The technical workshop of a regional search-and-rescue service needs a miniature cockroach robot: a six-legged walking insect with two feelers, steered from a phone. Search teams will send it, carrying a tiny camera, into gaps under collapsed floors where a hand or a dog cannot go.

It must walk on dry, gritty floors and turn either way, even from a standstill. In the dark it should notice obstacles by touch and, where it can, before touching them. Rubble will knock its legs, so a knocked leg must give way and recover by itself. If the phone link drops, it stops. Teams renew the cell by hand, without tools, and charge with the micro-USB leads they already carry.

It is a middle-priced tool: losing one is a nuisance, not a disaster. The workshop makes fine instruments by hand. It has no budget for moulds or dies, and one fitter builds each robot at the bench.

| Target or limit | Value |
|---|---|
| Yearly volume | 10 |
| Mass without camera | 45 g at most |
| Body length, feelers not counted | 110 mm at most |
| Width over the feet, feelers not counted | 70 mm at most |
| Height while walking, without camera | 40 mm at most |
| Camera carried on the back | 10 g |
| Supply | one 3.7 V rechargeable cell |
| Steady walk on one charge | 20 min at 75 mm/s or more |
| Sprint | 300 mm/s, for 4 s in each minute |
| Grit or cable that a lifted foot clears | 2 mm |
| Fore-and-aft force at which a knocked foot gives way | below 0.5 N |
| Touch at a feeler's tip that must register | 0.1 N |
| Charging | 5 V micro-USB, plug 6 mm thick, 2 h at most |

# The design

**What 45 g has to do**

With the camera the robot weighs at most 55 g. I plan on 34 g for the robot; adding up the pieces gives nearer 38 g. The load cases therefore use 38 + 10 = 48 g, or 0.47 N. Six legs allow an alternating tripod, so three feet carry that weight while three swing. The hard cases are lifting the loaded body, sprinting, and a foot caught in rubble.

**Three motors, not twelve or one**

A motor for each leg's lift and each leg's swing needs twelve. The smallest complete linear servo I can buy weighs 1.5 g, so they add 18 g. The rest of the robot, without its linkage, is about 30 g. That makes 48 g, over the limit.

One motor with cranks is lightest, but it fixes the phase between the legs, and the robot then only walks straight.

Three servos suffice. One lifts all the legs, one swings the front and rear pairs, and one swings the middle pair. When the middle pair strokes alone, the robot turns. The lead screws hold position without power, so standing costs no motor current.

**One foot down lifts the other**

Each left and right leg form one stiff frame that rocks on an upright hip post. Two pushrods and a brass beam close the frame. A mast on each beam runs in a slot of a seesaw, and two seesaws make neighbouring pairs rock opposite ways.

The front seesaw drives its masts 14.7 mm from the hip pins, and the lift arm and seesaw have arms of 10 and 6 mm. One radian at the hip therefore takes 14.7 × 10 / 6 = 24.5 mm at the servo. The feet stand about 26 mm out, so the load is 0.47 × 26 / 24.5 = 0.5 N, against 1 N rated.

The middle feet stand 0.6 mm higher than the others. At half lift the robot stands on its four corner feet, and the middle pair can swing back in the air for a turn.

**Hips 12 mm apart**

The short pitch keeps the linkage compact, but it limits the stroke. At ±14° two neighbouring knees on a side come within 12 - 2 × 19.9 × sin 14° - 2.2 = 0.17 mm when level, before paint. Paint and jig errors can use that up, so the driven swing must come down to the ±12° of the model's gait, which leaves 1.5 mm and a stride of 22.7 × sin 12° / sin 14° = 19.5 mm a cycle. A leg knocked further can touch its neighbour's knee.

The posts are free-cutting stainless, 1.97 mm in 2 mm brass bores. The front bush is 10.7 mm long and the other two 5.4 mm. Ball bearings would need larger seats in a 9 mm wide spine, and these loads don't call for them.

**A leg that gives way**

A lead screw cannot be pushed back, so a rigid drive would send every knock into the servo's plastic horn. Between each swing servo and its post I put a torsion spring whose crossed legs pinch the tiller's finger and the drive pin. That pin sits in the servo's horn at the rear post, and in a flat link from the servo at the middle one.

The spring is 0.5 mm stainless wire, three coils at 3.8 mm mean diameter, wound 19° in preload. That gives 190,000 × 0.5⁴ / (64 × 3.8 × 3) × 0.33 = 5.4 N mm. The servo's rated 1 N, 5 mm from the post, is 5 N mm, so drive and leg should move as one; with only 8% in hand, each spring's preload must be measured and set. At a foot 26 mm out the spring parts at 5.4 / 26 = 0.2 N. The tiller meets stop pins at 16°. The front pair shares the rear pair's spring through the tie rod.

**Sprint against run time**

At 19.5 mm a cycle, 300 mm/s needs 15.4 cycles a second. The lift slider moves ±1.8 mm, so its peak speed would be 2π × 15.4 × 1.8 = 174 mm/s. The servo reaches 90 mm/s on the bare cell and 120 mm/s at 5 V, and stalls at 2.4 and 3.2 N. Under the lift's estimated 0.8 N that leaves 90 × (1 - 0.8 / 2.4) = 60 mm/s and 120 × (1 - 0.8 / 3.2) = 90 mm/s. A step-up converter therefore feeds the servos in a sprint only, and a transistor bypasses it in a steady walk. The firmware is to sprint at 8 cycles a second, which takes 2π × 8 × 1.8 = 90 mm/s. That uses all the speed there is under an estimated load, so the pace must be tried, and lowered if the lift lags.

A steady run takes an estimated 0.25 A. Twenty minutes use 0.25 × 0.33 h = 83 mAh of the 120 mAh cell.

**Balancing the cell**

The cell is 22 mm long and cannot lie among posts 12 mm apart, so it goes in the tail. Its 3.1 g at 43 mm behind the middle hip make 133 g mm. A 5.6 g steel block in the head, 22.3 mm ahead, makes 125 g mm. Without it the centre of mass would move back by almost 5 mm. The estimated margin inside the tripod is only 2.6 mm at full forward swing, so the robot would sit on its tail. The block is dead weight, and I accept it.

**A soldered skeleton**

A printed resin chassis needs no tooling either. At 2.5 GPa against steel's 205, its bars must be three times as thick for the same stiffness, 3 mm instead of 1 mm, and there is no room for them round the cell.

The frame is 1 mm copper-plated C45 wire, bent and soldered in turned brass tees, with tinned stainless skid rails. Three stepped hip bushes tie two copper-clad strips, and the front one holds the control board too. Their shoulders set the spacing.

**How ten a year are made**

- Bent wires are formed on a bender, so each is one diameter with plain bends.
- Levers are laser-cut brass sheet; accurate holes are drilled in jigs, and the seesaws' slots are milled.
- Posts, bushes, masts and knees are turned, with cross holes drilled in jigs.
- Legs are hard 301 wire, silver-brazed quickly so that they keep most of their temper. Foot caps are turned PVC.
- The shell is printed resin with a 0.7 mm wall, painted outside.
- Servos, cell, connectors and switch are bought.

**Feeling and seeing ahead**

Each feeler is a 0.5 mm spring wire held centrally in a 1.5 mm bore. It makes contact when it bends 0.5 mm at the tube's mouth. A face board carries an infrared lamp between two shaded receivers, and a light sensor.

**Wires that never flex in walking**

All three motors stand on the frame, so no lead crosses a leg joint. Leads of 0.4 mm run from the servos to keyed sockets, and 0.7 mm leads serve the cell. The slide switch cuts servos and logic together through a transistor, and the firmware must halt the legs when the radio falls silent.

**Building and opening it**

Spine, bushes, keel, rear frame and board are soldered first in a jig; then come the savers, cradle and hoops. Brazed leg pairs drop in with their posts. Seesaws, beams, servos, head, wiring and shell follow. To renew the cell, the user lifts its plug, holds the nylon latch aside with a fingernail and slides it out at the tail. Changing the lift servo means taking off at least the head; changing the stride servo, the switch and the glued terminal bar.

**Verdict on each target**

- Volume of 10: met; no piece needs a mould or die.
- Mass: met on paper, 34 g planned and about 38 g summed; to be weighed.
- Length: met, 99 mm.
- Width over the feet: met, about 61 mm at the widest swing.
- Height: met, 33.5 mm standing and about 36 mm at full lift.
- Camera of 10 g: met by the lift servo, 0.5 N of 1 N, or an estimated 0.8 N with friction.
- Supply: met, one 3.7 V cell.
- Steady walk: estimated 5 × 19.5 × 5 / 6 = 81 mm/s for 20 min, at 5 cycles a second with a sixth lost to slip; to be tested.
- Sprint: missed. 8 cycles a second give 8 × 19.5 = 156 mm/s if no foot slips; I expect slip to take a sixth, which leaves about 130. Firmware allows 5 s in a minute. The 5 V circuit is still to be tried. With that slip, 300 mm/s takes 15.4 × 6 / 5 = 18.5 cycles a second and 2π × 18.5 × 1.06 = 123 mm/s at the swing slider. The lift slider, with the 1.8 mm stroke that clears the grit, needs 2π × 18.5 × 1.8 = 209 mm/s. Both are above the servo's 120, so it needs faster servos, probably dearer and heavier. Does the buyer want them, or will about 130 mm/s do?
- Foot clearance: estimated 2.6 mm at least, in a steady walk and in a sprint; to be tested. A lift stroke of 1.3 mm each way instead of 1.8 would allow a quicker sprint, but a front foot 22 mm out, with the middle foot beside it 28 mm out, would lose (22 + 28) × 0.5 / 24.5 = 1.0 mm and clear only 1.6. The sprint therefore keeps the 1.8 mm stroke, at a slower pace.
- Knocked foot: not shown. The spring alone parts at 0.2 to 0.3 N, depending on the foot and its swing, but a lifted front foot also drags two standing feet. At a friction of 0.5 that adds about 0.5 × 0.25 × 27 / 19 = 0.2 N, so measure it with the camera on, and lower the preload if needed. A leg already at the end of its driven swing has only 4° left in that direction before the stop; more needs hips set wider apart. The lift drive has no spring, so a blow from below is not cushioned; the lift arm needs a spring joint, still to be drawn.
- Feeler touch: met from straight ahead or from the side, at about 0.07 N at most. Missed for a slanting push from the outer front, where the two bending moments oppose each other. A thinner wire would only narrow that blind angle, so the feeler must also slide back at its root, against a light spring, and close a second contact. Spring and travel have to be worked out, and it takes room behind the post.
- Charging: plugs up to 7 mm thick clear the shell. 120 mAh at 0.1 A takes about 90 min with the taper; the circuit is to be tried. No light shows when it is full.
- Cell renewed by hand: not shown. Latch and socket need no tool, but a new cell's 3 mm wide plug must be threaded through a 3.7 mm gap beside the nest's wall; if fingers can't do it, the gap must be opened.
- Steering by phone: the radio module isn't in the model yet; its range under rubble is to be tested.
- Stop when the phone link drops: left to the firmware; to be tested.
- Turning: estimated 8 to 10° a cycle; to be tested.
- Obstacles seen before touch: to be tested.
- Grit: to be tested. The belly is open and the plain bearings have no seals, which is the main weakness in rubble. A belly cover and seals at the posts have to be worked out before release.
- Cost: not costed; bought parts and the fitter's hours have yet to be added up.

The servos' peg and horn holes must be measured on the bought units before the board is ordered.

The model below still has the fixed feeler roots, the stiff lift arm, the ±14° swing limit, the open belly and the present servos. The first four must be changed before it is released, and the servos hold it up until the buyer has answered.

design.py (build123d, millimetres) builds the pieces and their assembly, and ends with product, the parts list, where each made piece names the folder of its shop programs. Its other words: bodies: what moves as one, the first standing still; joins: how the copies of a body hold; joints: a tree, each at 0 in the pose drawn; stops: copies that meet at the end of a range; loops: pins that close a linkage; couples: gears, screws, belts and cables; cables: drawn only; order: each copy with the way it comes from, and how far; show: about six seconds of the product at work; limbs: a latch, tab or flap that bends as part of its piece; yearly: how many are made in a year; spec: the ratings, loads, sizes and flows of such a product; drives: what moves each axis; tools: tool points with their payload; balances: it walks, flies, swims or balances. Part 1 of 3:

FILE: design.py
"""Cockroach robot, lying on its back: y points to the head, z to the belly, x to the robot's left.

Each pair of legs is one stiff frame, closed by two pushrods and a beam, that rocks on an upright post: one foot goes
down as the other rises. Three linear servos work the tripod gait: one rocks the three frames through two seesaws,
one swings the front and rear pairs, and one swings the middle pair, which turns the robot when it strokes alone.
Both swing drives go through a servo saver, so that a leg that is knocked gives way, up to a stop, and springs back.
"""

from functools import cache
from math import acos, asin, atan2, cos, degrees, radians, sin, sqrt, tan

from build123d import *


# Wire and fits
FRAME_WIRE = 1.0
LINK_WIRE = 0.8  # linkage wire and pivot pins
SOLDER_GAP = 0.05  # in drilled holes
BOARD_GAP = 0.2  # in the boards' plated holes, which stray by 0.08; a jig places what is soldered in them
PIVOT_PLAY = 0.05  # in the eyes of the swing linkage
CUT_PLAY = 0.1  # in laser-cut windows, notches and forks
PIVOT_HOLE = LINK_WIRE + PIVOT_PLAY
PIN_SEAT = LINK_WIRE + SOLDER_GAP
FRAME_SEAT = 1.15  # a plated wire slides through a tinned knot
EYE_R = (PIVOT_HOLE + LINK_WIRE) / 2  # centre line of a wire eye
EYE_WRAP = 280
PIN_HEAD_D, PIN_HEAD_H = 1.8, 0.3
CHAMFER, LEAD_IN = 0.1, 0.3
BOARD_T = 0.8
FILM_T = 0.2
PAD_L, PAD_W, PAD_T = 12, 8, 1  # foam tape under each servo and on the cell

# Shell: half outlines at the rim; each dome is (outline, y of its crown, z of its crown)
RIM_Z, RIM_W, SKIRT_H = 9.2, 0.6, 0.7
SHELL_WALL = 0.7
WINGS = ([(0, -61.5), (7, -58.7), (13, -52.5), (18.5, -41.5), (22.4, -25), (24, -6), (23.8, 7), (20.8, 16.5), (14, 24.3), (0, 29.5)], -5, 0)
SHIELD = ([(0, 18), (10, 20), (14, 26.5), (12, 32), (7, 36), (0, 37.7)], 27, 4.5)
SHIELD_BOSS = ([(0, 16.5), (6, 19.5), (8.5, 26), (6, 31.5), (0, 34)], 25.5, 2.2)
BAND_SIZE, BAND_DROP = 0.875, 2.2  # a smooth band inside the rim ends in a step, at this share of the outline
DOME_FULLNESS = 0.75  # 0.5 is an ellipse, 1 a parabola
DOME_RINGS = range(8, 87, 6)  # degrees from the rim to the crown
PAYLOAD_AT = (0, 10, 1.2)  # a camera is fixed on the back with foam tape

# Wire frame
FRAME_X = 12.3
FRONT_POST_Y, REAR_POST_Y = 17.3, -19
RAIL_Z, RAIL_END = 27.5, 1
SIDE_WIRE_Z = 18.5
BAR_Y, BAR_WIRE_Z = -32.5, 24.2
CRADLE_X, CRADLE_END_Y, CRADLE_TOP_Z, CRADLE_SHOULDER_Y = 6.8, -54.2, 22, -37
STRUT_X = CRADLE_X + FRAME_WIRE + SOLDER_GAP  # the hoops end beside the cradle
HOOP_Z, HOOP_STRUT_Y = 8.7, -39.5
HOOP_CORNERS = [((22, 0), 20), ((21.3, -22), 40), ((18, -36.3), 7), ((STRUT_X, HOOP_STRUT_Y), 1.2)]  # place, radius
CHIN_Y, CHIN_Z, CHIN_CORNER, CHIN_BEND = 24.3, 23.3, 4, 1.5
STAY_X, STAY_Z = 7.3, 12.8  # where the head stays enter the face board
FRAME_BEND, TIGHT_BEND = 1.2, 1.1
LAP = 3.5
KNOT_D, KNOT_NECK_D, KNOT_L = 2.2, 1.8, 2.1
KNOT_STOP = FRAME_WIRE / 2 + SOLDER_GAP  # where the side wire ends, from the knot's centre

# Spine: two copper-clad strips and the control board, tied by the bushes
HIP_PITCH = 12
STRIP_W, SPINE_END, KEEL_END = 9, 15.1, 14.7
SPINE_Z, KEEL_Z, BOARD_Z = 23.4, 19.2, 14  # faces toward the shell
KEEL_TAIL = 15.8
CROSS_CORNERS = [(5, REAR_POST_Y), (4, -15.3)]  # the cross member is cranked round the stride servo's horn
BOARD_NECK_X, BOARD_SHOULDER_Y = 6.5, -16.3
BOARD_TAIL_X, BOARD_TAIL_Y, BOARD_TAIL_TO = 9.5, -54, -41.3
BOARD_EAR_X, BOARD_EAR_Y = 12.8, -37.7  # takes the sockets, on the left
BOARD_HEEL_X, BOARD_HEEL_Y = -9.3, -22.6  # takes a peg of the stride servo, on the right
BOARD_BAR_FROM, BOARD_BAR_TO = 16, 20.3  # reaches out to the front posts, and takes the lift servo's pegs
BUSH_BORE, BUSH_MOUTH, BUSH_PROUD = 2, 2.4, 0.1
SPINE_SEAT_D, KEEL_SEAT_D, BOARD_SEAT_D = 3.8, 3.2, 2.7  # the steps of a bush
HIP_FLANGE_D, HIP_FLANGE_T, HIP_FLANGE_LAND, HIP_SEAT_D = 5, 0.4, 0.2, 4
DECK_BUSH_D = 3.5
POST_D, POST_OVER = 1.97, 0.85  # journal, and its length beyond the cross hole
COLLAR_D, COLLAR_T, KEEPER_L = 3, 0.3, 3.6
END_FLOAT = 0.05

# Hips and legs
HIP_Z, FEMUR_Z = 26.3, 26.6  # the hip pin, and where the lines of two femurs meet
KNUCKLE_D, KNUCKLE_SEAT_D = 3.2, 2.8
YOKE_D, YOKE_H, YOKE_EDGE = 6, 2.2, 0.2
HIP_PIN_D, HIP_PIN_HOLE = 0.97, 1
RIVET_TAIL_D, RIVET_HOLE, RIVET_HEAD_D, RIVET_HEAD_H = 0.7, 0.75, 1.2, 0.25  # the hip pin's peened end
SWING, SWING_MOST, SWING_STOP = 12, 14, 16
LIFT_MOST, LIFT_STROKE = 5.5, 1.9  # degrees at the hips, millimetres at the servo
FEMUR_RISE = 8  # the femurs slope up to the knees
FEMUR_L, FEMUR_D, SHIN_D, COXA_FROM = 20.1, 1.0, 1.1, 1.8
SLEEVE_AT, SLEEVE_L, SLEEVE_D, SLEEVE_SOCKET = 9, 5, 1.7, 1.5
KNEE_D, KNEE_NECK_D, KNEE_L, KNEE_FLOOR, KNEE_PAST = 2.2, 1.8, 2.4, 1, 0.4  # a turned drop
FOOT_D, FOOT_L, FOOT_SOCKET, FOOT_R, FOOT_EDGE = 2.2, 4, 3.2, 0.7, 0.2
SHINS = {"front": (86, 16), "middle": (51, 12.7), "rear": (76, 19)}  # bend at the knee, length to the sole
MIDDLE_SHIN_TURN = -8
MIDDLE_FOOT_UP = 0.6  # at half lift the robot stands on its four corner feet, and the middle pair swings back in the air
PUSHROD_L, TUBE_D, TUBE_BORE, TUBE_L = 16.9, 1.5, 0.9, 9.1
TIE_OFFSET, TIE_SLANT = 3.2, 45  # the middle pushrod rocks and swings against the rod, and leaves it 0.4
TIE_FLOAT = 0.6  # the front eye rides up and down as the legs rock
TIE_COLLAR_D, TIE_COLLAR_T = 1.8, 0.5

# Lift and swing linkage
BEAM_Z, BEAM_T, BEAM_W, BEAM_HUB_D, BEAM_END_D = 9.3, 0.8, 1.6, 2.4, 2.9
MAST_D, MAST_L = 1, 2.8
SEESAW_T, SEESAW_W, SEESAW_HUB_D = 0.6, 2.6, 3.8
SEESAW_SLOT_W, SEESAW_SLOT_L = 1.08, 1.2  # a mast leans in its slot
FRONT_SEESAW_Z, REAR_SEESAW_Z = 11.3, 10.5
SEESAW_ARM = HIP_PITCH / 2
TONGUE_T, SEESAW_SPIGOT_D = 1, 1.4
LIFT_CRANK_X, LIFT_CRANK_Y, LIFT_CRANK_BACK, LIFT_ARM_W, LIFT_ARM_T = 4.1, 7.4, 1.6, 2.2, 0.8  # the lift arm is cranked round the front bush
FORK_W, FORK_L, FORK_OVER, FORK_DEPTH, SHAFT_FLAT = 2.7, 3, 1.1, 1.8, 0.3
LINK_W, LINK_T, LINK_END_D, LINK_SPACER_L = 1.6, 0.8, 2.4, 1.6
LINK_JOURNAL_D, LINK_FLANGE_D, LINK_TRAVEL = 1.2, 2.2, 3.2  # the short pin runs in a slot of the control board

# Servo savers: the crossed legs of a torsion spring pinch the tiller's finger and the servo's pin
TILLER_R, FINGER_R = 5, 2.9  # of the servo's pin and of the finger
FINGER_PROUD = 2.3  # out of the tiller, past both legs
TILLER_W, TILLER_T, TILLER_HUB_D, CROSS_PIN_TURN = 1.8, 1.5, 3.6, 45
SAVER_WIRE, SAVER_R, SAVER_COILS, SAVER_PITCH, SAVER_BEND, SAVER_REACH = 0.5, 1.9, 3, 0.53, 1, 5.8
SAVER_PRELOAD, SAVER_PINCH = 19, 0.03  # degrees that its free legs close further than they sit, so that the finger winds the coil up; each leg is drawn so far into the finger
ARBOR_D, ARBOR_L, ARBOR_FLANGE_D, ARBOR_FLANGE_T = 3.05, 2.05, 4, 0.3  # a loose sleeve on the post carries the coil, and leaves it room to wind up
STOP_D, STOP_R = 1, 3  # two pins between keel and control board flank the tiller's tail

# Linear servo GS-1502, 21.4 x 15.2 x 6, in its own frame: x along the screw, z up from its base
SERVO_FROM, SERVO_TO, SERVO_NEAR, SERVO_FAR = -10.9, 9.3, -3.7, 7.5
SERVO_BOARD_TOP, SERVO_AXIS_Z = 0.8, 3
SERVO_BLOCK_X, SERVO_BLOCK_L, SERVO_BLOCK_W = 8.6, 1.4, 3
SERVO_SCREW_D, SERVO_LEAD = 1.2, 0.25
SERVO_MODULE, SERVO_WHEEL_TEETH, SERVO_PINION_TEETH, SERVO_GEAR_X, SERVO_GEAR_T = 0.2, 28, 12, 9.5, 1
SERVO_MOTOR_D, SERVO_MOTOR_L, SERVO_SHAFT_D = 4, 11, 0.7
SERVO_MOTOR_Y = SERVO_MODULE * (SERVO_WHEEL_TEETH + SERVO_PINION_TEETH) / 2
SLIDER_L, SLIDER_W, HORN_FROM, HORN_TO, HORN_W = 2.4, 2.8, 1.9, 3.1, 1.8
HORN_HOLES = [4.2, 5.5, 6.8]
MIDDLE_HOLE, OUTER_HOLE = HORN_HOLES[1:]
SERVO_HOLE_INSET, PEG_L = 1.2, 2.6  # pegs in the two corner holes beside the horn place each servo and take its thrust
LONG_PIN, WASHER_T, PEENED_D = 2.4, 0.3, 1.3  # a flanged pin is riveted in each horn, over a washer
LIFT_SERVO_X, LIFT_PIN_Y = 0.8, 16  # each servo is at the middle of its stroke when its legs are
STEERING_LINK_L = 26.7

# Head
HEAD_W, HEAD_L, HEAD_H, HEAD_Y, HEAD_R, HEAD_EDGE = 20.4, 8.2, 4.4, 22.3, 1.2, 0.3
FILM_H = 5
FACE_Y, FACE_W, FACE_FROM, FACE_TO, FACE_R = 29.2, 17.2, 10, 26.5, 2
EYELET_X, EYELET_Z, EYELET_HOLE, EYELET_D = 4.8, 24.3, 1.2, 2.4
EYE_X, EYE_Z, LIGHT_Z = 5.6, 19.2, 13.5
HOOD_D, HOOD_L, HOOD_EDGE = 4, 2.4, 0.4
HOOD_BORE, HOOD_ROOM, HOOD_WINDOW = 2.8, 1.6, 1.5
SNOUT_D, SNOUT_L = 2.6, 1.6
FEELER_X, FEELER_Z, FEELER_D = 5, 12, 0.5
FEELER_STRAIGHT, FEELER_CURVE = 3.3, [(2, 41), 6, (80, 22), 5]  # from the face board; straights and (radius, angle)
FEELER_DROOP = 5
FEELER_TUBE_D, FEELER_TUBE_BORE, FEELER_TUBE_L = 2, 1.5, 20.5
FEELER_BUSH_L, FEELER_FLANGE_T, FEELER_BUSH_GRIP = 4, 0.5, 0.08  # the bush centres the wire in its own tube
FEELER_POST_Y, FEELER_POST_D, FEELER_POST_L, FEELER_SPIGOT_D = 9.5, 2, 3, 1.2
FEELER_HOLE = 0.9  # the wire's tail lies loose in the post until it is soldered, so that it is not strained

# Supply
CELL_W, CELL_T, CELL_L, CELL_TAIL_Y = 12, 6, 22, -54  # a 601220 cell with its protection board
CELL_SEAM_X, CELL_SEAM = 5, 0.2  # the pouch's edges are folded up its sides
CELL_LEAD_X, CELL_LEAD_Z = 4.2, 17.4
CELL_SOCKET, CELL_SOCKET_AT = (4.2, 4.5, 1.55), (9.8, -35)  # Molex Pico-EZmate, two poles, on the belly side
USB_W, USB_L, USB_H, USB_PROUD, USB_Y = 7.5, 5, 2.45, 0.7, -49.2  # micro-USB B; a plug up to 7 thick clears the shell
USB_MOUTH_W, USB_MOUTH_H, USB_MOUTH_L = 6.9, 1.85, 3.5
BAR_L, BAR_W, BAR_Z, BAR_H, BAR_R = 23.6, 5, 21.4, 4.2, 1.4
NEST_WALL, NEST_PLAY, NEST_STOP_TO, NEST_STOP_Z = 1, 0.2, 2.5, 17.2  # two cheeks and a wall take the cell's front end
NEST_LIP, NEST_LIP_Z = 0.55, 15.5  # the wall goes on, thinner, between the cell and the stride servo's board
VISOR_Y, VISOR_TOP_Z, VISOR_W = -27.6, 22.2, 11.6  # covers the stride motor and the cell's leads, under the tape
COVER_W, COVER_L, COVER_Z, COVER_H, COVER_SLOPE, COVER_R = 14, 11, 21.8, 2.2, 2.6, 0.6  # the pouch has room to swell into the foam
COVER_LIP, COVER_TONGUE = 0.7, (8, 1.2, 1)  # the tongue
LATCH_ROOT_Y, LATCH_ROOT_L, LATCH_ROOT_T, LATCH_TIP_T, LATCH_H, LATCH_GAP = -39.6, 4.3, 1.1, 0.8, 2.2, 0.2
LATCH_BARB, LATCH_LAND, LATCH_RAMP, LATCH_OPEN = 1.4, 0.3, 35, 6
LATCH_PEG_YS, LATCH_PEG_D, LATCH_PEG_L = (-35.9, -37.7), 0.8, 0.7
RADIO_X = -1.6  # beside the charge socket
AERIAL_FOOT, AERIAL = (-51.5, 12), [(-46, 5), (-34, 2.9), (-22, 1.7)]  # y and z of a quarter-wave wire under the shell
TAPE_W, TAPE_L, TAPE_AT = 10, 3.6, (-0.5, -28.1)
SWITCH_AT = (7.9, -22.7, 22)
SWITCH_L, SWITCH_W, SWITCH_H, SWITCH_TRAVEL, SWITCH_PITCH, SWITCH_PIN_L = 8.5, 3.7, 3.5, 2, 2.5, 0.9
LEVER_L, LEVER_W, LEVER_H = 2, 1.5, 1.2
SWITCH_STAY_Z, SWITCH_STAY_END_Y = 23.7, -26.8  # the stay bridges from the rear post to the side wire
SERVO_SOCKET, SOCKET_PITCH = (5.4, 4.3, 1.4), 1.2  # JST ACH, three poles
SOCKETS = {"lift": (-0.9, 22.5, -1), "stride": (9.3, -27.9, 1), "steering": (9.3, -34.5, 1)}  # x, y, way of the mouth along x
LEAD_D, SIGNAL_D = 0.7, 0.4
SWITCH_PADS = [(11.8, -22.4), (11.8, -23.9)]  # for its front and its middle pin
FACE_PAD_PITCH, FACE_LEAD_R = 1, 2
FACE_SIGNALS = ["IR_DRIVE", "+3V0", "GND", "IR_LEFT", "LIGHT", "IR_RIGHT"]  # the jumpers, from left to right

# Worked out
BOARD_TOP = BOARD_Z + BOARD_T
CROSS_Z = KEEL_Z + BOARD_T + FRAME_WIRE / 2 + SOLDER_GAP
SPINE_TOP = SPINE_Z + BOARD_T
KNUCKLE_SEAT_Z = SPINE_TOP + HIP_FLANGE_T + END_FLOAT
YOKE_BORE = KNUCKLE_D + END_FLOAT
KEEPER_OFF = END_FLOAT + COLLAR_T + LINK_WIRE / 2  # from a bush's end to the keeper behind its collar
KEEPER_Z = BOARD_Z - BUSH_PROUD - KEEPER_OFF
STEERING_LINK_Z = BOARD_Z - END_FLOAT - LINK_T
TILLER_Z = KEEL_Z - END_FLOAT - COLLAR_T - TILLER_T
SAVER_Z = BOARD_TOP + 2 * END_FLOAT + PIN_HEAD_H + SAVER_WIRE / 2  # its first leg, beyond the short pin's flange
ARBOR_Z = BOARD_TOP + END_FLOAT + ARBOR_FLANGE_T
SAVER_GAP = (LINK_WIRE + SAVER_WIRE) / 2 - SAVER_PINCH  # from the tiller's middle line to each leg
STOP_TURN = 180 - SWING_STOP - degrees(asin((TILLER_W + STOP_D) / 2 / STOP_R))  # from the finger
STOP_L = KEEL_Z + BOARD_T - BOARD_Z
SERVO_Z = BOARD_TOP + PAD_T
LIFT_ARM_Z = SERVO_Z + HORN_FROM - PIN_HEAD_H - 2 * CUT_PLAY - LIFT_ARM_T
SEESAW_KEEPER_Z = LIFT_ARM_Z + LINK_WIRE / 2
DECK_BUSH_FROM, DECK_BUSH_TO = FRONT_SEESAW_Z + SEESAW_T + END_FLOAT, SEESAW_KEEPER_Z - KEEPER_OFF
LIFT_SHAFT_L = LIFT_ARM_Z + LIFT_ARM_T + LEAD_IN - FRONT_SEESAW_Z
FEMUR_FROM = SLEEVE_AT + SLEEVE_L / 2 - SLEEVE_SOCKET
PUSHROD_X = SLEEVE_AT * cos(radians(FEMUR_RISE))
TIE_Z = BEAM_Z + TUBE_L + TIE_FLOAT + LINK_WIRE / 2
FACE_FRONT = FACE_Y + BOARD_T
FEELER_TUBE_Y = FEELER_POST_Y + FEELER_POST_D / 2 + END_FLOAT + FEELER_FLANGE_T
FEELER_ROOT_Y = FEELER_TUBE_Y + FEELER_BUSH_L
FEELER_BEND = round(degrees(atan2((FEELER_TUBE_BORE - FEELER_D) / 2, FEELER_TUBE_L - FEELER_BUSH_L)), 1)  # until the wire meets its tube
FACE_PAD_XS = [(k - (len(FACE_SIGNALS) - 1) / 2) * FACE_PAD_PITCH for k in range(len(FACE_SIGNALS))]
FACE_PAD_Y, FACE_PAD_Z = FACE_Y - FACE_LEAD_R, BOARD_Z - FACE_LEAD_R  # on the control board, on the face board
CELL_Z = BOARD_TOP + FILM_T + END_FLOAT
COVER_Y = BAR_Y - BAR_W / 2 - END_FLOAT
CELL_STOP_Y = CELL_TAIL_Y + CELL_L + END_FLOAT
LATCH_X = -(CELL_W / 2 + NEST_PLAY + LATCH_ROOT_T / 2)
STAY_CORNER = (STAY_X, FACE_Y - 1.5, STAY_Z)
SWITCH_STAY_X = SWITCH_AT[0] + SWITCH_W / 2 + FRAME_WIRE / 2 + SOLDER_GAP
SWITCH_STAY_CORNER = (SWITCH_STAY_X, REAR_POST_Y - 2.5, SWITCH_STAY_Z)
ON_FLOOR = (Align.CENTER, Align.CENTER, Align.MIN)


# ---------------------------------------------------------------- wire forms


def cornered(start, corners, end):
    """A centre line from start to end, rounded at each corner: (point, radius)."""
    points = [Vector(start), *(Vector(point) for point, _ in corners), Vector(end)]
    with BuildLine() as path:
        here = points[0]
        for before, corner, after, (_, radius) in zip(points, points[1:], points[2:], corners):
            way_in, way_out = (corner - before).normalized(), (after - corner).normalized()
            back = radius * tan(radians(way_in.get_angle(way_out) / 2))
            Line(here, corner - way_in * back)
            here = corner + way_out * back
            TangentArc(corner - way_in * back, here, tangent=way_in)
        Line(here, points[-1])
    return path.edges()


def flat_form(start, heading, steps):
    """A centre line in the XY plane; a step is a straight or a (radius, angle), to the left if positive."""
    with BuildLine() as path:
        here, way = Vector(start), Vector(1, 0).rotate(Axis.Z, heading)
        for step in steps:
            edge = JernArc(here, way, *step) if isinstance(step, tuple) else Line(here, here + way * step)
            here, way = edge @ 1, edge % 1
    return path.edges()


def bent_wire(edges, d):
    path = Wire(edges)
    with BuildPart() as form:
        with BuildSketch(Plane(edges[0] @ 0, z_dir=edges[0] % 0)):
            Circle(d / 2)
        sweep(path=path)
    return form.part


def both_sides(corners):
    """Corners on the left, followed by their mirror images on the right."""
    return corners + [((-x, y, z), radius) for (x, y, z), radius in corners[::-1]]


def toward(start, end, length):
    return Vector(start) + (Vector(end) - Vector(start)).normalized() * length


def tie_rod_path():
    """Eyes at y = 0 and at two hip pitches; the rod stands out to +x, past the middle pushrod."""
    s, c = sin(radians(TIE_SLANT)), cos(radians(TIE_SLANT))
    slant = (TIE_OFFSET - FRAME_BEND * (1 - c) - EYE_R * c) / s
    straight = 2 * (HIP_PITCH - FRAME_BEND * s - slant * c + EYE_R * s)
    heading = 90 - TIE_SLANT - EYE_WRAP
    end = [(EYE_R, EYE_WRAP), slant, (FRAME_BEND, TIE_SLANT)]
    return flat_form(Vector(EYE_R, 0).rotate(Axis.Z, heading - 90), heading, [*end, straight, *end[::-1]])


def saver_path():
    """The finger is on +x. One leg runs in to the coil, and the other leaves it on the far side of the finger, so that parting them winds it up."""
    skew = degrees(asin((SAVER_BEND - SAVER_GAP) / (SAVER_R + SAVER_BEND)))
    leg = SAVER_REACH - (SAVER_R + SAVER_BEND) * cos(radians(skew))
    rise = SAVER_PITCH * (SAVER_COILS - 2 * skew / 360)
    coil = Helix(SAVER_PITCH, rise, SAVER_R).edge().rotate(Axis.Z, skew)
    way_in = flat_form((SAVER_REACH, -SAVER_GAP), 180, [leg, (SAVER_BEND, skew - 90)])
    way_out = flat_form(Vector(SAVER_R, 0).rotate(Axis.Z, -skew), 90 - skew, [(SAVER_BEND, skew - 90), leg])
    return [*way_in, coil, *(edge.translate((0, 0, rise)) for edge in way_out)]


def hoop_path(side):
    """From the rail's front knot down the post, round inside the shell's rim, and up to the cradle."""
    corners = [((FRAME_X, FRONT_POST_Y, HOOP_Z), FRAME_BEND), *(((x, y, HOOP_Z), radius) for (x, y), radius in HOOP_CORNERS), ((STRUT_X, HOOP_STRUT_Y, SIDE_WIRE_Z), FRAME_BEND)]
    corners = [((side * x, y, z), radius) for (x, y, z), radius in corners]
    return cornered((side * FRAME_X, FRONT_POST_Y, RAIL_Z - KNOT_STOP), corners, (side * STRUT_X, HOOP_STRUT_Y - FRAME_BEND - LAP, SIDE_WIRE_Z))


def rear_frame_path():
    corners = [((FRAME_X, REAR_POST_Y, SIDE_WIRE_Z), TIGHT_BEND), ((FRAME_X, BAR_Y, SIDE_WIRE_Z), FRAME_BEND), ((FRAME_X, BAR_Y, BAR_WIRE_Z), FRAME_BEND)]
    return cornered((FRAME_X, REAR_POST_Y, RAIL_Z - KNOT_STOP), both_sides(corners), (-FRAME_X, REAR_POST_Y, RAIL_Z - KNOT_STOP))


def cradle_path():
    """Its ends lie behind the rear frame's uprights, clear of the stride servo."""
    y, top = BAR_Y - FRAME_WIRE - SOLDER_GAP, BAR_WIRE_Z - FRAME_BEND
    corners = [((FRAME_X, y, SIDE_WIRE_Z), FRAME_BEND), ((CRADLE_X, CRADLE_SHOULDER_Y, SIDE_WIRE_Z), 3), ((CRADLE_X, CRADLE_END_Y, SIDE_WIRE_Z), TIGHT_BEND), ((CRADLE_X, CRADLE_END_Y, CRADLE_TOP_Z), TIGHT_BEND)]
    return cornered((FRAME_X, y, top), both_sides(corners), (-FRAME_X, y, top))


def cross_member_path():
    """It leans forward from the rear posts to the keel's tail."""
    corners = [((x, y, CROSS_Z), FRAME_BEND) for x, y in CROSS_CORNERS]
    return cornered((FRAME_X - KNOT_STOP, REAR_POST_Y, CROSS_Z), both_sides(corners), (KNOT_STOP - FRAME_X, REAR_POST_Y, CROSS_Z))


def chin_stay_path():
    """Its slanted corners lie in the head block's groove, so that the block can neither turn nor slide on it."""
    y = FRONT_POST_Y + KNOT_STOP
    corners = [((FRAME_X, CHIN_Y - CHIN_CORNER, CHIN_Z), CHIN_BEND), ((FRAME_X - CHIN_CORNER, CHIN_Y, CHIN_Z), CHIN_BEND)]
    return cornered((FRAME_X, y, CHIN_Z), both_sides(corners), (-FRAME_X, y, CHIN_Z))


def head_stay_path():
    """The knot is at the origin; the stay runs along +x, then turns square to the face board."""
    run = Vector(STAY_CORNER) - Vector(FRAME_X, FRONT_POST_Y, STAY_Z)
    turn = run.get_angle(Vector(0, 1, 0))
    end = Vector(run.length, 0) + Vector(FACE_FRONT + 0.4 - STAY_CORNER[1], 0).rotate(Axis.Z, -turn)
    return cornered((KNOT_STOP, 0, 0), [((run.length, 0, 0), FRAME_BEND)], end)


def switch_stay_path():
    start = toward((FRAME_X, REAR_POST_Y, SWITCH_STAY_Z), SWITCH_STAY_CORNER, KNOT_STOP)
    foot = Vector(FRAME_X, SWITCH_STAY_END_Y, SIDE_WIRE_Z + FRAME_WIRE + SOLDER_GAP)
    corners = [SWITCH_STAY_CORNER, (SWITCH_STAY_X, SWITCH_STAY_END_Y, SWITCH_STAY_Z), foot]
    return cornered(start, [(corner, FRAME_BEND) for corner in corners], foot - Vector(0, FRAME_BEND + 2, 0))


def feeler_path(side):
    """From its post it runs straight ahead through its bush and its tube, and curves outward. The origin is where it leaves the bush."""
    curve = [(step[0], -side * step[1]) if isinstance(step, tuple) else step for step in FEELER_CURVE]
    tail_y = FEELER_POST_Y - FEELER_POST_D / 2
    path = flat_form((0, tail_y - FEELER_ROOT_Y), 90, [FACE_Y + FEELER_STRAIGHT - tail_y, *curve])
    return [edge.rotate(Axis.Y, -side * FEELER_DROOP) for edge in path]


def make_left_hoop():
    return bent_wire(hoop_path(1), FRAME_WIRE)


def make_right_hoop():
    return bent_wire(hoop_path(-1), FRAME_WIRE)


def make_rear_frame():
    return bent_wire(rear_frame_path(), FRAME_WIRE)


def make_cradle():
    return bent_wire(cradle_path(), FRAME_WIRE)


def make_cross_member():
    return bent_wire(cross_member_path(), FRAME_WIRE)


def make_chin_stay():
    return bent_wire(chin_stay_path(), FRAME_WIRE)


def make_head_stay():
    return bent_wire(head_stay_path(), FRAME_WIRE)


def make_switch_stay():
    return bent_wire(switch_stay_path(), FRAME_WIRE)


def make_tie_rod():
    return bent_wire(tie_rod_path(), LINK_WIRE)


def make_saver_spring():
    path = saver_path()
    with BuildPart() as spring:
        with BuildSketch(Plane(path[0] @ 0, z_dir=path[0] % 0)):
            Circle(SAVER_WIRE / 2)
        sweep(path=Wire(path))
    return spring.part


def make_left_feeler():
    return bent_wire(feeler_path(1), FEELER_D)


def make_right_feeler():
    return bent_wire(feeler_path(-1), FEELER_D)


# ---------------------------------------------------------------- cut lengths

RAIL_L = FRONT_POST_Y - REAR_POST_Y + 2 * RAIL_END
COXA_L = SLEEVE_AT - SLEEVE_L / 2 + SLEEVE_SOCKET - COXA_FROM
OUTER_FEMUR_L = FEMUR_L + KNEE_PAST - FEMUR_FROM
SHIN_L = {pair: length - KNEE_FLOOR - (FOOT_L - FOOT_SOCKET) for pair, (_, length) in SHINS.items()}


def cut_length(d, length, bore=0):
    with BuildPart() as stock:
        with BuildSketch():
            Circle(d / 2)
            if bore:
                Circle(bore / 2, mode=Mode.SUBTRACT)
        extrude(amount=length)
    return stock.part


def make_skid_rail():
    return cut_length(FRAME_WIRE, RAIL_L)


def make_coxa():
    return cut_length(FEMUR_D, COXA_L)


def make_femur():
    return cut_length(FEMUR_D, OUTER_FEMUR_L)


def make_front_shin():
    return cut_length(SHIN_D, SHIN_L["front"])


def make_middle_shin():
    return cut_length(SHIN_D, SHIN_L["middle"])


def make_rear_shin():
    return cut_length(SHIN_D, SHIN_L["rear"])


def make_keeper_pin():
    return cut_length(LINK_WIRE, KEEPER_L)


def make_stop_pin():
    return cut_length(STOP_D, STOP_L)


def make_servo_peg():
    return cut_length(LINK_WIRE, PEG_L)


def make_pushrod_foot():
    return cut_length(LINK_WIRE, PUSHROD_L)


def make_pushrod_tube():
    return cut_length(TUBE_D, TUBE_L, TUBE_BORE)


def make_feeler_tube():
    return cut_length(FEELER_TUBE_D, FEELER_TUBE_L, FEELER_TUBE_BORE)


def make_link_spacer():
    """Keeps the steering link against the control board, on the horn's pin."""
    return cut_length(TUBE_D, LINK_SPACER_L, TUBE_BORE)


def make_horn_washer():
    return cut_length(PIN_HEAD_D, WASHER_T, PIN_SEAT)


def make_collar():
    """A loose thrust washer of bare stainless steel, which solder does not wet."""
    return cut_length(COLLAR_D, COLLAR_T, BUSH_BORE)


def make_tie_collar():
    return cut_length(TIE_COLLAR_D, TIE_COLLAR_T, PIN_SEAT)


# ---------------------------------------------------------------- turned pieces


def drill(at, along, d, depth):
    """A flat-bottomed hole in the part that is being built."""
    add(Solid.make_cylinder(d / 2, depth, Plane(at, z_dir=along)), mode=Mode.SUBTRACT)


def drop_shape(ball_d, neck_d, length):
    """A ball round the origin that runs out into a neck along +z, as solder does."""
    r = ball_d / 2
    with BuildPart() as drop:
        with BuildSketch(Plane.XZ):
            with BuildLine():
                RadiusArc((0, -r), (r, 0), -r)
                Polyline((r, 0), (neck_d / 2, length), (0, length), (0, -r))
            make_face()
        revolve(axis=Axis.Z)
    return drop.part


def make_knot():
    """Tee of the wire frame: one wire passes through along x, the other ends in the neck."""
    with BuildPart() as knot:
        add(drop_shape(KNOT_D, KNOT_NECK_D, KNOT_L))
        drill((0, 0, KNOT_L), (0, 0, -1), FRAME_SEAT, KNOT_L - KNOT_STOP / 2)
        drill((-KNOT_D, 0, 0), (1, 0, 0), FRAME_SEAT, 2 * KNOT_D)
    return knot.part


def femur_way(pair):
    """From a knee's centre toward the hip, in the knee's frame: the shin leaves along +z."""
    return Vector(0, 0, -1).rotate(Axis.Y, -SHINS[pair][0])


def knee(pair):
    with BuildPart() as bead:
        add(drop_shape(KNEE_D, KNEE_NECK_D, KNEE_L))
        drill((0, 0, KNEE_L), (0, 0, -1), SHIN_D + SOLDER_GAP, KNEE_L - KNEE_FLOOR)
        drill(femur_way(pair) * -KNEE_PAST, femur_way(pair), FEMUR_D + SOLDER_GAP, KNEE_D)
    return bead.part


def make_front_knee():
    return knee("front")


def make_middle_knee():
    return knee("middle")


def make_rear_knee():
    return knee("rear")


def make_foot_cap():
    with BuildPart() as cap:
        Cylinder(FOOT_D / 2, FOOT_L, align=ON_FLOOR)
        fillet(cap.edges().sort_by(Axis.Z)[-1], FOOT_R)
        chamfer(cap.edges().sort_by(Axis.Z)[0], FOOT_EDGE)
        drill((0, 0, 0), (0, 0, 1), SHIN_D + SOLDER_GAP, FOOT_SOCKET)
    return cap.part


PUSHROD_WAY = Vector(1, 0, 0).rotate(Axis.Y, -FEMUR_RISE)  # in the sleeve's frame; it leans against the femur's slope, so that the pushrod stands upright


def make_lift_sleeve():
    """Joins the femur to the coxa; the pushrod stands in its cross hole."""
    with BuildPart() as sleeve:
        Cylinder(SLEEVE_D / 2, SLEEVE_L)
        chamfer(sleeve.edges().filter_by(GeomType.CIRCLE), CHAMFER)
        for end in (1, -1):
            drill((0, 0, end * SLEEVE_L / 2), (0, 0, -end), FEMUR_D + SOLDER_GAP, SLEEVE_SOCKET)
        drill(PUSHROD_WAY * -SLEEVE_D, PUSHROD_WAY, PIN_SEAT, 2 * SLEEVE_D)
    return sleeve.part


def coxa_socket(side):
    """The mouth of a socket in the yoke's rim, and its way in."""
    out = Vector(side, 0, 0).rotate(Axis.Y, side * FEMUR_RISE)
    return Vector(0, 0, FEMUR_Z - HIP_Z) + out * (YOKE_D / 2 / abs(out.X)), -out


YOKE_HOLES = [(*coxa_socket(1), FEMUR_D + SOLDER_GAP), (*coxa_socket(-1), FEMUR_D + SOLDER_GAP),
              (Vector(0, YOKE_D / 2, 0), Vector(0, -1, 0), HIP_PIN_HOLE), (Vector(0, -YOKE_D / 2, 0), Vector(0, 1, 0), RIVET_HOLE)]


def make_yoke():
    """Joins a left leg to its right one, and rocks on the hip pin, which lies along y."""
    with BuildPart() as yoke:
        Cylinder(YOKE_D / 2, YOKE_H)
        chamfer(yoke.edges().filter_by(GeomType.CIRCLE), YOKE_EDGE)
        Hole(YOKE_BORE / 2)
        for mouth, inward, d in YOKE_HOLES:
            drill(mouth - inward * LEAD_IN, inward, d, YOKE_D / 2)
    return yoke.part


def make_mast():
    """Stands on the beam, and runs in a seesaw's slot. The head stands on z = 0, the shank points to -z."""
    with BuildPart() as pin:
        Cylinder(PIN_HEAD_D / 2, PIN_HEAD_H, align=ON_FLOOR)
        with BuildSketch():
            Circle(MAST_D / 2)
        extrude(amount=-MAST_L)
        chamfer(pin.edges().sort_by(Axis.Z)[0], CHAMFER)
    return pin.part


def stepped(start, steps):
    """Round steps along z from start: (diameter, z of its end)."""
    with BuildPart() as turned:
        for d, end in steps:
            with BuildSketch(Plane.XY.offset(start)):
                Circle(d / 2)
            extrude(amount=end - start)
            start = end
    return turned.part


HIP_JOURNAL_L = YOKE_D / 2 + sqrt(YOKE_BORE**2 - HIP_PIN_D**2) / 2  # its shoulder meets the yoke's far wall
RIVET_TAIL_L = (RIVET_HOLE**2 * (YOKE_D - HIP_JOURNAL_L) + RIVET_HEAD_D**2 * RIVET_HEAD_H) / RIVET_TAIL_D**2
HIP_PIN_STEPS = [(PIN_HEAD_D, 0), (HIP_PIN_D, -HIP_JOURNAL_L)]


def hip_pin_blank():
    return stepped(PIN_HEAD_H, [*HIP_PIN_STEPS, (RIVET_TAIL_D, -HIP_JOURNAL_L - RIVET_TAIL_L)])


def make_hip_pin():
    """A shoulder rivet: peening it grips one wall of the yoke, and leaves the knuckle free."""
    return stepped(PIN_HEAD_H, [*HIP_PIN_STEPS, (RIVET_HOLE, -YOKE_D), (RIVET_HEAD_D, -YOKE_D - RIVET_HEAD_H)])


LINK_JOURNAL_L = BOARD_T + 2 * END_FLOAT
SHORT_PIN = TILLER_Z - END_FLOAT - (BOARD_TOP + END_FLOAT + PIN_HEAD_H)
DRIVE_PINS = {  # length of the nose; steps from the flange to the shoulder at z = 0; what the tail grips
    "Long pin": (LONG_PIN, [(PIN_HEAD_D, PIN_HEAD_H)], HORN_TO - HORN_FROM + WASHER_T),
    "Short pin": (SHORT_PIN, [(LINK_FLANGE_D, PIN_HEAD_H), (LINK_JOURNAL_D, LINK_JOURNAL_L)], LINK_T),
}


def drive_pin_tail(piece):
    """Its length before it is peened."""
    return (PIN_SEAT**2 * DRIVE_PINS[piece][2] + PEENED_D**2 * RIVET_HEAD_H) / LINK_WIRE**2


def drive_pin(piece, peened=True):
    """A shoulder rivet, whose nose along -z drives a fork, a link or a saver spring."""
    nose, body, grip = DRIVE_PINS[piece]
    z = start = -nose - sum(length for _, length in body)
    tail = [(PIN_SEAT, grip), (PEENED_D, RIVET_HEAD_H)] if peened else [(LINK_WIRE, drive_pin_tail(piece))]
    with BuildPart() as pin:
        add(stepped(start, [(d, z := z + length) for d, length in [(LINK_WIRE, nose), *body, *tail]]))
        chamfer(rims(pin, 0)[-1], CHAMFER)
    return pin.part


def make_long_pin():
    """The horn is clamped between its flange and the washer."""
    return drive_pin("Long pin")


def make_short_pin():
    """Riveted in the steering link, with its journal in the control board's slot."""
    return drive_pin("Short pin")


def bush_steps(*steps):
    return [(d, z - SPINE_TOP) for d, z in ((SPINE_SEAT_D, KEEL_Z + BOARD_T), *steps)]


HIP_BUSH_STEPS = bush_steps((KEEL_SEAT_D, BOARD_TOP), (BOARD_SEAT_D, BOARD_Z - BUSH_PROUD))
TILLER_BUSH_STEPS = bush_steps((KEEL_SEAT_D, KEEL_Z))


def rims(part, end):
    """The round edges of a turned part's lower (0) or upper (-1) end, the smallest first."""
    return part.edges().filter_by(GeomType.CIRCLE).group_by(Axis.Z)[end].sort_by(SortBy.RADIUS)


def post_bush(steps):
    """A post's whole bearing in one bore. The flange lies on the spine; keel and control board stop on the shoulders."""
    with BuildPart() as bush:
        with BuildSketch(Plane.XZ):
            Polygon((0, 0), (HIP_FLANGE_D / 2, 0), (HIP_FLANGE_D / 2, HIP_FLANGE_LAND), (HIP_SEAT_D / 2, HIP_FLANGE_T), (0, HIP_FLANGE_T), align=None)
        revolve(axis=Axis.Z)
        add(stepped(0, steps))
        Hole(BUSH_BORE / 2)
        chamfer(rims(bush, 0)[-1], CHAMFER)
        chamfer(rims(bush, -1)[0], (BUSH_MOUTH - BUSH_BORE) / 2)
    return bush.part


def make_hip_bush():
    return post_bush(HIP_BUSH_STEPS)


def make_tiller_bush():
    """Ends in the keel."""
    return post_bush(TILLER_BUSH_STEPS)


def make_deck_bush():
    """Carries a seesaw; its shoulder at z = 0 lies against the control board."""
    with BuildPart() as bush:
        add(stepped(DECK_BUSH_FROM - BOARD_Z, [(DECK_BUSH_D, 0), (BOARD_SEAT_D, DECK_BUSH_TO - BOARD_Z)]))
        Hole(BUSH_BORE / 2)
        chamfer(rims(bush, -1)[-1], CHAMFER)
        chamfer(rims(bush, 0)[0], (BUSH_MOUTH - BUSH_BORE) / 2)
    return bush.part


CROSS_PIN_WAY = Vector(1, 0, 0).rotate(Axis.Z, CROSS_PIN_TURN)
HIP_POST = (Vector(0, 0, KEEPER_Z - HIP_Z), Vector(1, 0, 0), KEEPER_Z - POST_OVER - HIP_Z)  # the cross hole's middle and its way, and the post's end
TILLER_POST = (Vector(0, 0, TILLER_Z + TILLER_T / 2 - HIP_Z), CROSS_PIN_WAY, BOARD_TOP + 2 * CUT_PLAY - HIP_Z)


def post(middle, along, end):
    """The hip pin passes through the knuckle, at the origin. The knuckle's seat bears the robot's weight."""
    seat, r = KNUCKLE_SEAT_Z - HIP_Z, KNUCKLE_D / 2
    with BuildPart() as upright:
        with BuildSketch(Plane.XZ):
            with BuildLine():
                RadiusArc((r, 0), (0, r), -r)
                Polyline((0, r), (0, seat), (KNUCKLE_SEAT_D / 2, seat), (r, 0))
            make_face()
        revolve(axis=Axis.Z)
        add(stepped(seat, [(POST_D, end)]))
        chamfer(rims(upright, 0)[-1], LEAD_IN)
        drill((0, -KNUCKLE_D, 0), (0, 1, 0), HIP_PIN_HOLE, 2 * KNUCKLE_D)
        drill(middle - along * POST_D, along, PIN_SEAT, 2 * POST_D)
    return upright.part


def make_hip_post():
    return post(*HIP_POST)


def make_tiller_post():
    """Beyond the tiller it carries the saver spring's arbor."""
    return post(*TILLER_POST)


def make_saver_arbor():
    """Shut in between tiller and control board. The flange, behind z = 0, keeps the spring's legs on the finger, and the spring off the board."""
    with BuildPart() as arbor:
        add(stepped(-ARBOR_FLANGE_T, [(ARBOR_FLANGE_D, 0), (ARBOR_D, ARBOR_L)]))
        Hole(BUSH_BORE / 2)
        chamfer(rims(arbor, -1)[-1], CHAMFER)
    return arbor.part


def make_lift_shaft():
    """Its tongue at z = 0 drives the front seesaw; the lift arm sits on the flat's shoulder."""
    with BuildPart() as shaft:
        Cylinder(POST_D / 2, LIFT_SHAFT_L, align=ON_FLOOR)
        chamfer(rims(shaft, -1)[-1], LEAD_IN)
        with Locations((TONGUE_T / 2 + POST_D / 2, 0), (-TONGUE_T / 2 - POST_D / 2, 0)):
            Box(POST_D, 2 * POST_D, SEESAW_T, align=ON_FLOOR, mode=Mode.SUBTRACT)
        with Locations((0, SHAFT_FLAT - POST_D, LIFT_ARM_Z - FRONT_SEESAW_Z)):
            Box(2 * POST_D, POST_D, LIFT_SHAFT_L, align=ON_FLOOR, mode=Mode.SUBTRACT)
    return shaft.part


SEESAW_SHAFT_STEPS = [(SEESAW_SPIGOT_D, SEESAW_T), (COLLAR_D, DECK_BUSH_FROM - END_FLOAT - REAR_SEESAW_Z), (POST_D, SEESAW_KEEPER_Z + POST_OVER - REAR_SEESAW_Z)]


def make_seesaw_shaft():
    """The rear seesaw is brazed on its spigot, at z = 0."""
    with BuildPart() as shaft:
        add(stepped(0, SEESAW_SHAFT_STEPS))
        chamfer(rims(shaft, -1)[-1], LEAD_IN)
        drill((-POST_D, 0, SEESAW_KEEPER_Z - REAR_SEESAW_Z), (1, 0, 0), PIN_SEAT, 2 * POST_D)
    return shaft.part


def make_feeler_post():
    """Its shoulder at z = 0 is soldered to the control board; the feeler ends in the cross hole."""
    with BuildPart() as terminal:
        add(stepped(-FEELER_POST_L, [(FEELER_POST_D, 0), (FEELER_SPIGOT_D, BOARD_T + BUSH_PROUD)]))
        chamfer(rims(terminal, -1)[-1], CHAMFER)
        drill((0, -FEELER_POST_D, FEELER_Z - BOARD_Z), (0, 1, 0), FEELER_HOLE, 2 * FEELER_POST_D)
    return terminal.part


def make_feeler_bush():
    """Insulates the wire and holds it on the tube's axis. The flange, behind z = 0, lies between tube and post."""
    with BuildPart() as bush:
        add(stepped(-FEELER_FLANGE_T, [(FEELER_TUBE_D, 0), (FEELER_TUBE_BORE + FEELER_BUSH_GRIP, FEELER_BUSH_L)]))
        chamfer(rims(bush, -1)[-1], CHAMFER)
        Hole(FEELER_D / 2)
    return bush.part


def hood(snout):
    """Shades one optical part on the face board."""
    with BuildPart() as shade:
        Cylinder(HOOD_D / 2, HOOD_L, align=ON_FLOOR)
        chamfer(shade.edges().sort_by(Axis.Z)[-1], HOOD_EDGE)
        if snout:
            Cylinder(SNOUT_D / 2, HOOD_L + snout, align=ON_FLOOR)
        drill((0, 0, 0), (0, 0, 1), HOOD_BORE, HOOD_ROOM)
        Hole(HOOD_WINDOW / 2)
    return shade.part


def make_eye_hood():
    return hood(SNOUT_L)


def make_short_hood():
    return hood(0)

# ---------------------------------------------------------------- flat pieces

BEAM_HOLES = [(0, 0, MAST_D + SOLDER_GAP), *((x, 0, TUBE_D + SOLDER_GAP) for x in (PUSHROD_X, -PUSHROD_X))]
REAR_SEESAW_HOLES = [(0, 0, SEESAW_SPIGOT_D + SOLDER_GAP)]
SEESAW_SLOTS = [(0, SEESAW_ARM), (0, -SEESAW_ARM)]
LINK_HOLES = [(0, 0, PIN_SEAT), (0, -STEERING_LINK_L, PIVOT_HOLE)]
TILLER_HOLES = [(0, 0, BUSH_BORE), (FINGER_R, 0, PIN_SEAT)]
TILLER_CROSS_HOLE = (Vector(0, 0, TILLER_T / 2) - CROSS_PIN_WAY * TILLER_HUB_D / 2, CROSS_PIN_WAY, PIN_SEAT, TILLER_HUB_D + LEAD_IN)


def beam_outline():
    with BuildSketch() as outline:
        Rectangle(2 * PUSHROD_X, BEAM_W)
        Circle(BEAM_HUB_D / 2)
        with Locations((PUSHROD_X, 0), (-PUSHROD_X, 0)):
            Circle(BEAM_END_D / 2)
    return outline.sketch


def steering_link_outline():
    with BuildSketch() as outline:
        Rectangle(LINK_W, STEERING_LINK_L, align=(Align.CENTER, Align.MAX))
        with Locations((0, 0), (0, -STEERING_LINK_L)):
            Circle(LINK_END_D / 2)
    return outline.sketch


def tiller_outline():
    with BuildSketch() as outline:
        SlotCenterToCenter(2 * FINGER_R, TILLER_W)
        Circle(TILLER_HUB_D / 2)
    return outline.sketch


def rear_seesaw_outline():
    with BuildSketch() as outline:
        SlotCenterToCenter(2 * SEESAW_ARM + SEESAW_SLOT_L, SEESAW_W, rotation=90)
        Circle(SEESAW_HUB_D / 2)
    return outline.sketch


def front_seesaw_outline():
    lever = rear_seesaw_outline()
    with BuildSketch() as outline:
        add(lever)
        Rectangle(TONGUE_T + CUT_PLAY, POST_D + CUT_PLAY, mode=Mode.SUBTRACT)
    return outline.sketch


def lift_arm_outline():
    """The hub fits the lift shaft's flat; the fork takes the servo's pin."""
    tip, gap = LIFT_PIN_Y - SEESAW_ARM + FORK_OVER, (LINK_WIRE + CUT_PLAY) / 2
    crank = [(0, 0), (LIFT_CRANK_X, LIFT_CRANK_X), (LIFT_CRANK_X, LIFT_CRANK_Y), (LIFT_CRANK_X - LIFT_CRANK_BACK, LIFT_CRANK_Y + LIFT_CRANK_BACK)]
    fork = [(gap, -FORK_DEPTH), (gap, -LEAD_IN), (gap + LEAD_IN, 0)]
    with BuildSketch() as outline:
        Circle(SEESAW_HUB_D / 2)
        for start, end in zip(crank, crank[1:]):
            SlotCenterPoint((Vector(start) + Vector(end)) / 2, end, LIFT_ARM_W)
        with Locations((LIFT_SERVO_X, tip)):
            Rectangle(FORK_W, FORK_L, align=(Align.CENTER, Align.MAX))
            Polygon(*fork, *((-x, y) for x, y in fork[::-1]), align=None, mode=Mode.SUBTRACT)
        with BuildSketch(mode=Mode.PRIVATE) as window:
            Circle((POST_D + CUT_PLAY) / 2)
            with Locations((0, SHAFT_FLAT - (POST_D + CUT_PLAY) / 2)):
                Rectangle(2 * POST_D, POST_D, align=(Align.CENTER, Align.MAX), mode=Mode.SUBTRACT)
        add(window.sketch, mode=Mode.SUBTRACT)
    return outline.sketch


def plate(outline, thickness, holes=()):
    with BuildPart() as flat:
        extrude(outline, thickness)
        for x, y, d in holes:
            drill((x, y, 0), (0, 0, 1), d, thickness)
    return flat.part


def make_beam():
    return plate(beam_outline(), BEAM_T, BEAM_HOLES)


def make_steering_link():
    return plate(steering_link_outline(), LINK_T, LINK_HOLES)


def make_tiller():
    """The finger stands in its nose, on +x; its tail swings between the stop pins."""
    with BuildPart() as lever:
        add(plate(tiller_outline(), TILLER_T, TILLER_HOLES))
        drill(*TILLER_CROSS_HOLE)
    return lever.part


def make_lift_arm():
    return plate(lift_arm_outline(), LIFT_ARM_T)


def seesaw(blank):
    with BuildPart() as lever:
        add(blank)
        with BuildSketch():
            with Locations(*SEESAW_SLOTS):
                SlotCenterToCenter(SEESAW_SLOT_L, SEESAW_SLOT_W, rotation=90)
        extrude(amount=SEESAW_T, mode=Mode.SUBTRACT)
    return lever.part


def make_front_seesaw():
    return seesaw(plate(front_seesaw_outline(), SEESAW_T))


def make_rear_seesaw():
    return seesaw(plate(rear_seesaw_outline(), SEESAW_T, REAR_SEESAW_HOLES))


HIPS = (HIP_PITCH, 0, -HIP_PITCH)
SEESAWS = (SEESAW_ARM, -SEESAW_ARM)
SAVER_AT = {"middle": Location((0, 0, 0)), "rear": Location((0, -HIP_PITCH, 0), (0, 0, -90))}  # the servo's pin is on +x
STOPS_AT = [(place * Rot(0, 0, side * STOP_TURN) * Pos(STOP_R, 0)).position for place in SAVER_AT.values() for side in (1, -1)]
SPINE_HOLES = [(0, y, SPINE_SEAT_D + BOARD_GAP) for y in HIPS]
KEEL_HOLES = [*((0, y, KEEL_SEAT_D + BOARD_GAP) for y in HIPS), *((at.X, at.Y, STOP_D + BOARD_GAP) for at in STOPS_AT)]
DECK_HOLES = [*((0, y, BOARD_SEAT_D + BOARD_GAP) for y in (HIP_PITCH, *SEESAWS)), *((-at.X, at.Y, STOP_D + BOARD_GAP) for at in STOPS_AT)]
FEELER_HOLES = [(side * FEELER_X, FEELER_POST_Y, FEELER_SPIGOT_D + BOARD_GAP) for side in (-1, 1)]
LATCH_HOLES = [(-LATCH_X, y, LATCH_PEG_D + BOARD_GAP) for y in LATCH_PEG_YS]
HOOP_NOTCHES = [(side * x, y) for x, y in ((FRAME_X, FRONT_POST_Y), (STRUT_X, HOOP_STRUT_Y)) for side in (1, -1)]
FACE_HOLES = [*((side * STAY_X, STAY_Z, FRAME_WIRE + BOARD_GAP) for side in (1, -1)), *((side * EYELET_X, EYELET_Z, EYELET_HOLE) for side in (1, -1))]


def peg_holes():
    return [(-place.position.X, place.position.Y, LINK_WIRE + BOARD_GAP) for place in peg_at]


def strip_outline(head, tail):
    with BuildSketch() as outline:
        with Locations((0, (head - tail) / 2)):
            RectangleRounded(STRIP_W, head + tail, 0.5)
    return outline.sketch


def control_board_outline():
    """Seen from the parts' side, which faces the shell: its +x is the robot's right."""
    head = [(BOARD_NECK_X, BOARD_BAR_FROM), (FRAME_X, BOARD_BAR_FROM), (FRAME_X, BOARD_BAR_TO), (BOARD_NECK_X, BOARD_BAR_TO), (BOARD_NECK_X, FACE_Y)]
    left = [(BOARD_TAIL_X, BOARD_TAIL_Y), (BOARD_TAIL_X, BOARD_TAIL_TO), (STRUT_X, BOARD_TAIL_TO), (STRUT_X, BOARD_EAR_Y),
            (BOARD_EAR_X, BOARD_EAR_Y), (BOARD_EAR_X, BOARD_SHOULDER_Y - 2), (BOARD_EAR_X - 2, BOARD_SHOULDER_Y), (BOARD_NECK_X, BOARD_SHOULDER_Y)]
    right = [(-BOARD_NECK_X, BOARD_SHOULDER_Y), (BOARD_HEEL_X, BOARD_SHOULDER_Y - 4), (BOARD_HEEL_X, BOARD_HEEL_Y), (-STRUT_X, BOARD_HEEL_Y - 2), (-STRUT_X, BOARD_TAIL_Y)]
    with BuildSketch() as outline:
        Polygon(*head[::-1], *((-x, y) for x, y in [*right, *left, *head]), align=None)
        fillet(outline.vertices(), 0.6)
        with Locations(*HOOP_NOTCHES):
            Circle((FRAME_WIRE + BOARD_GAP) / 2, mode=Mode.SUBTRACT)
        with Locations((-TILLER_R, 0)):
            SlotCenterToCenter(LINK_TRAVEL, LINK_JOURNAL_D + BOARD_GAP, rotation=90, mode=Mode.SUBTRACT)
    return outline.sketch


def face_board_outline():
    """Its y is the robot's z. The feelers' tubes lie in the two notches."""
    with BuildSketch() as outline:
        with Locations((0, (FACE_FROM + FACE_TO) / 2)):
            RectangleRounded(FACE_W, FACE_TO - FACE_FROM, FACE_R)
        with Locations((FEELER_X, FACE_FROM), (-FEELER_X, FACE_FROM)):
            SlotCenterToCenter(2 * (FEELER_Z - FACE_FROM), FEELER_TUBE_D + BOARD_GAP, rotation=90, mode=Mode.SUBTRACT)
    return outline.sketch


def make_spine_strip():
    return plate(strip_outline(SPINE_END, SPINE_END), BOARD_T, SPINE_HOLES)


def make_keel_strip():
    return plate(strip_outline(KEEL_END, KEEL_TAIL), BOARD_T, KEEL_HOLES)


def make_control_board():
    return plate(control_board_outline(), BOARD_T, DECK_HOLES + FEELER_HOLES + LATCH_HOLES + peg_holes())


def make_face_board():
    return plate(face_board_outline(), BOARD_T, FACE_HOLES)


def film_outline(width, height):
    with BuildSketch() as outline:
        RectangleRounded(width, height, 0.5)
    return outline.sketch


def make_head_film():
    return plate(film_outline(HEAD_W, FILM_H), FILM_T)


def make_foam_pad():
    return plate(film_outline(PAD_L, PAD_W), PAD_T)


def make_cell_liner():
    """Keeps the pouch off the control board's solder joints"""
    return plate(film_outline(CELL_W, CELL_L), FILM_T)


def make_cell_tape():
    return plate(film_outline(TAPE_W, TAPE_L), FILM_T)


# ---------------------------------------------------------------- blocks and shell

GROOVE_W, GROOVE_DEPTH = FRAME_WIRE + 2 * SOLDER_GAP, FRAME_WIRE / 2 + SOLDER_GAP


def head_groove():
    """The chin stay's centre line, in the head block's frame."""
    return [edge.translate((0, -HEAD_Y, -CHIN_Z)) for edge in chin_stay_path()]


def make_head_block():
    """Of solid steel, it balances the cell, so that the weight stays inside each tripod."""
    groove = head_groove()
    with BuildPart() as block:
        with BuildSketch():
            RectangleRounded(HEAD_W, HEAD_L, HEAD_R)
        extrude(amount=HEAD_H)
        chamfer(block.edges().group_by(Axis.Z)[-1], HEAD_EDGE)
        with BuildSketch(Plane(groove[0] @ 0, x_dir=(1, 0, 0), z_dir=groove[0] % 0)):
            Rectangle(GROOVE_W, 2 * GROOVE_DEPTH)
        sweep(path=Wire(groove), mode=Mode.SUBTRACT)
    return block.part
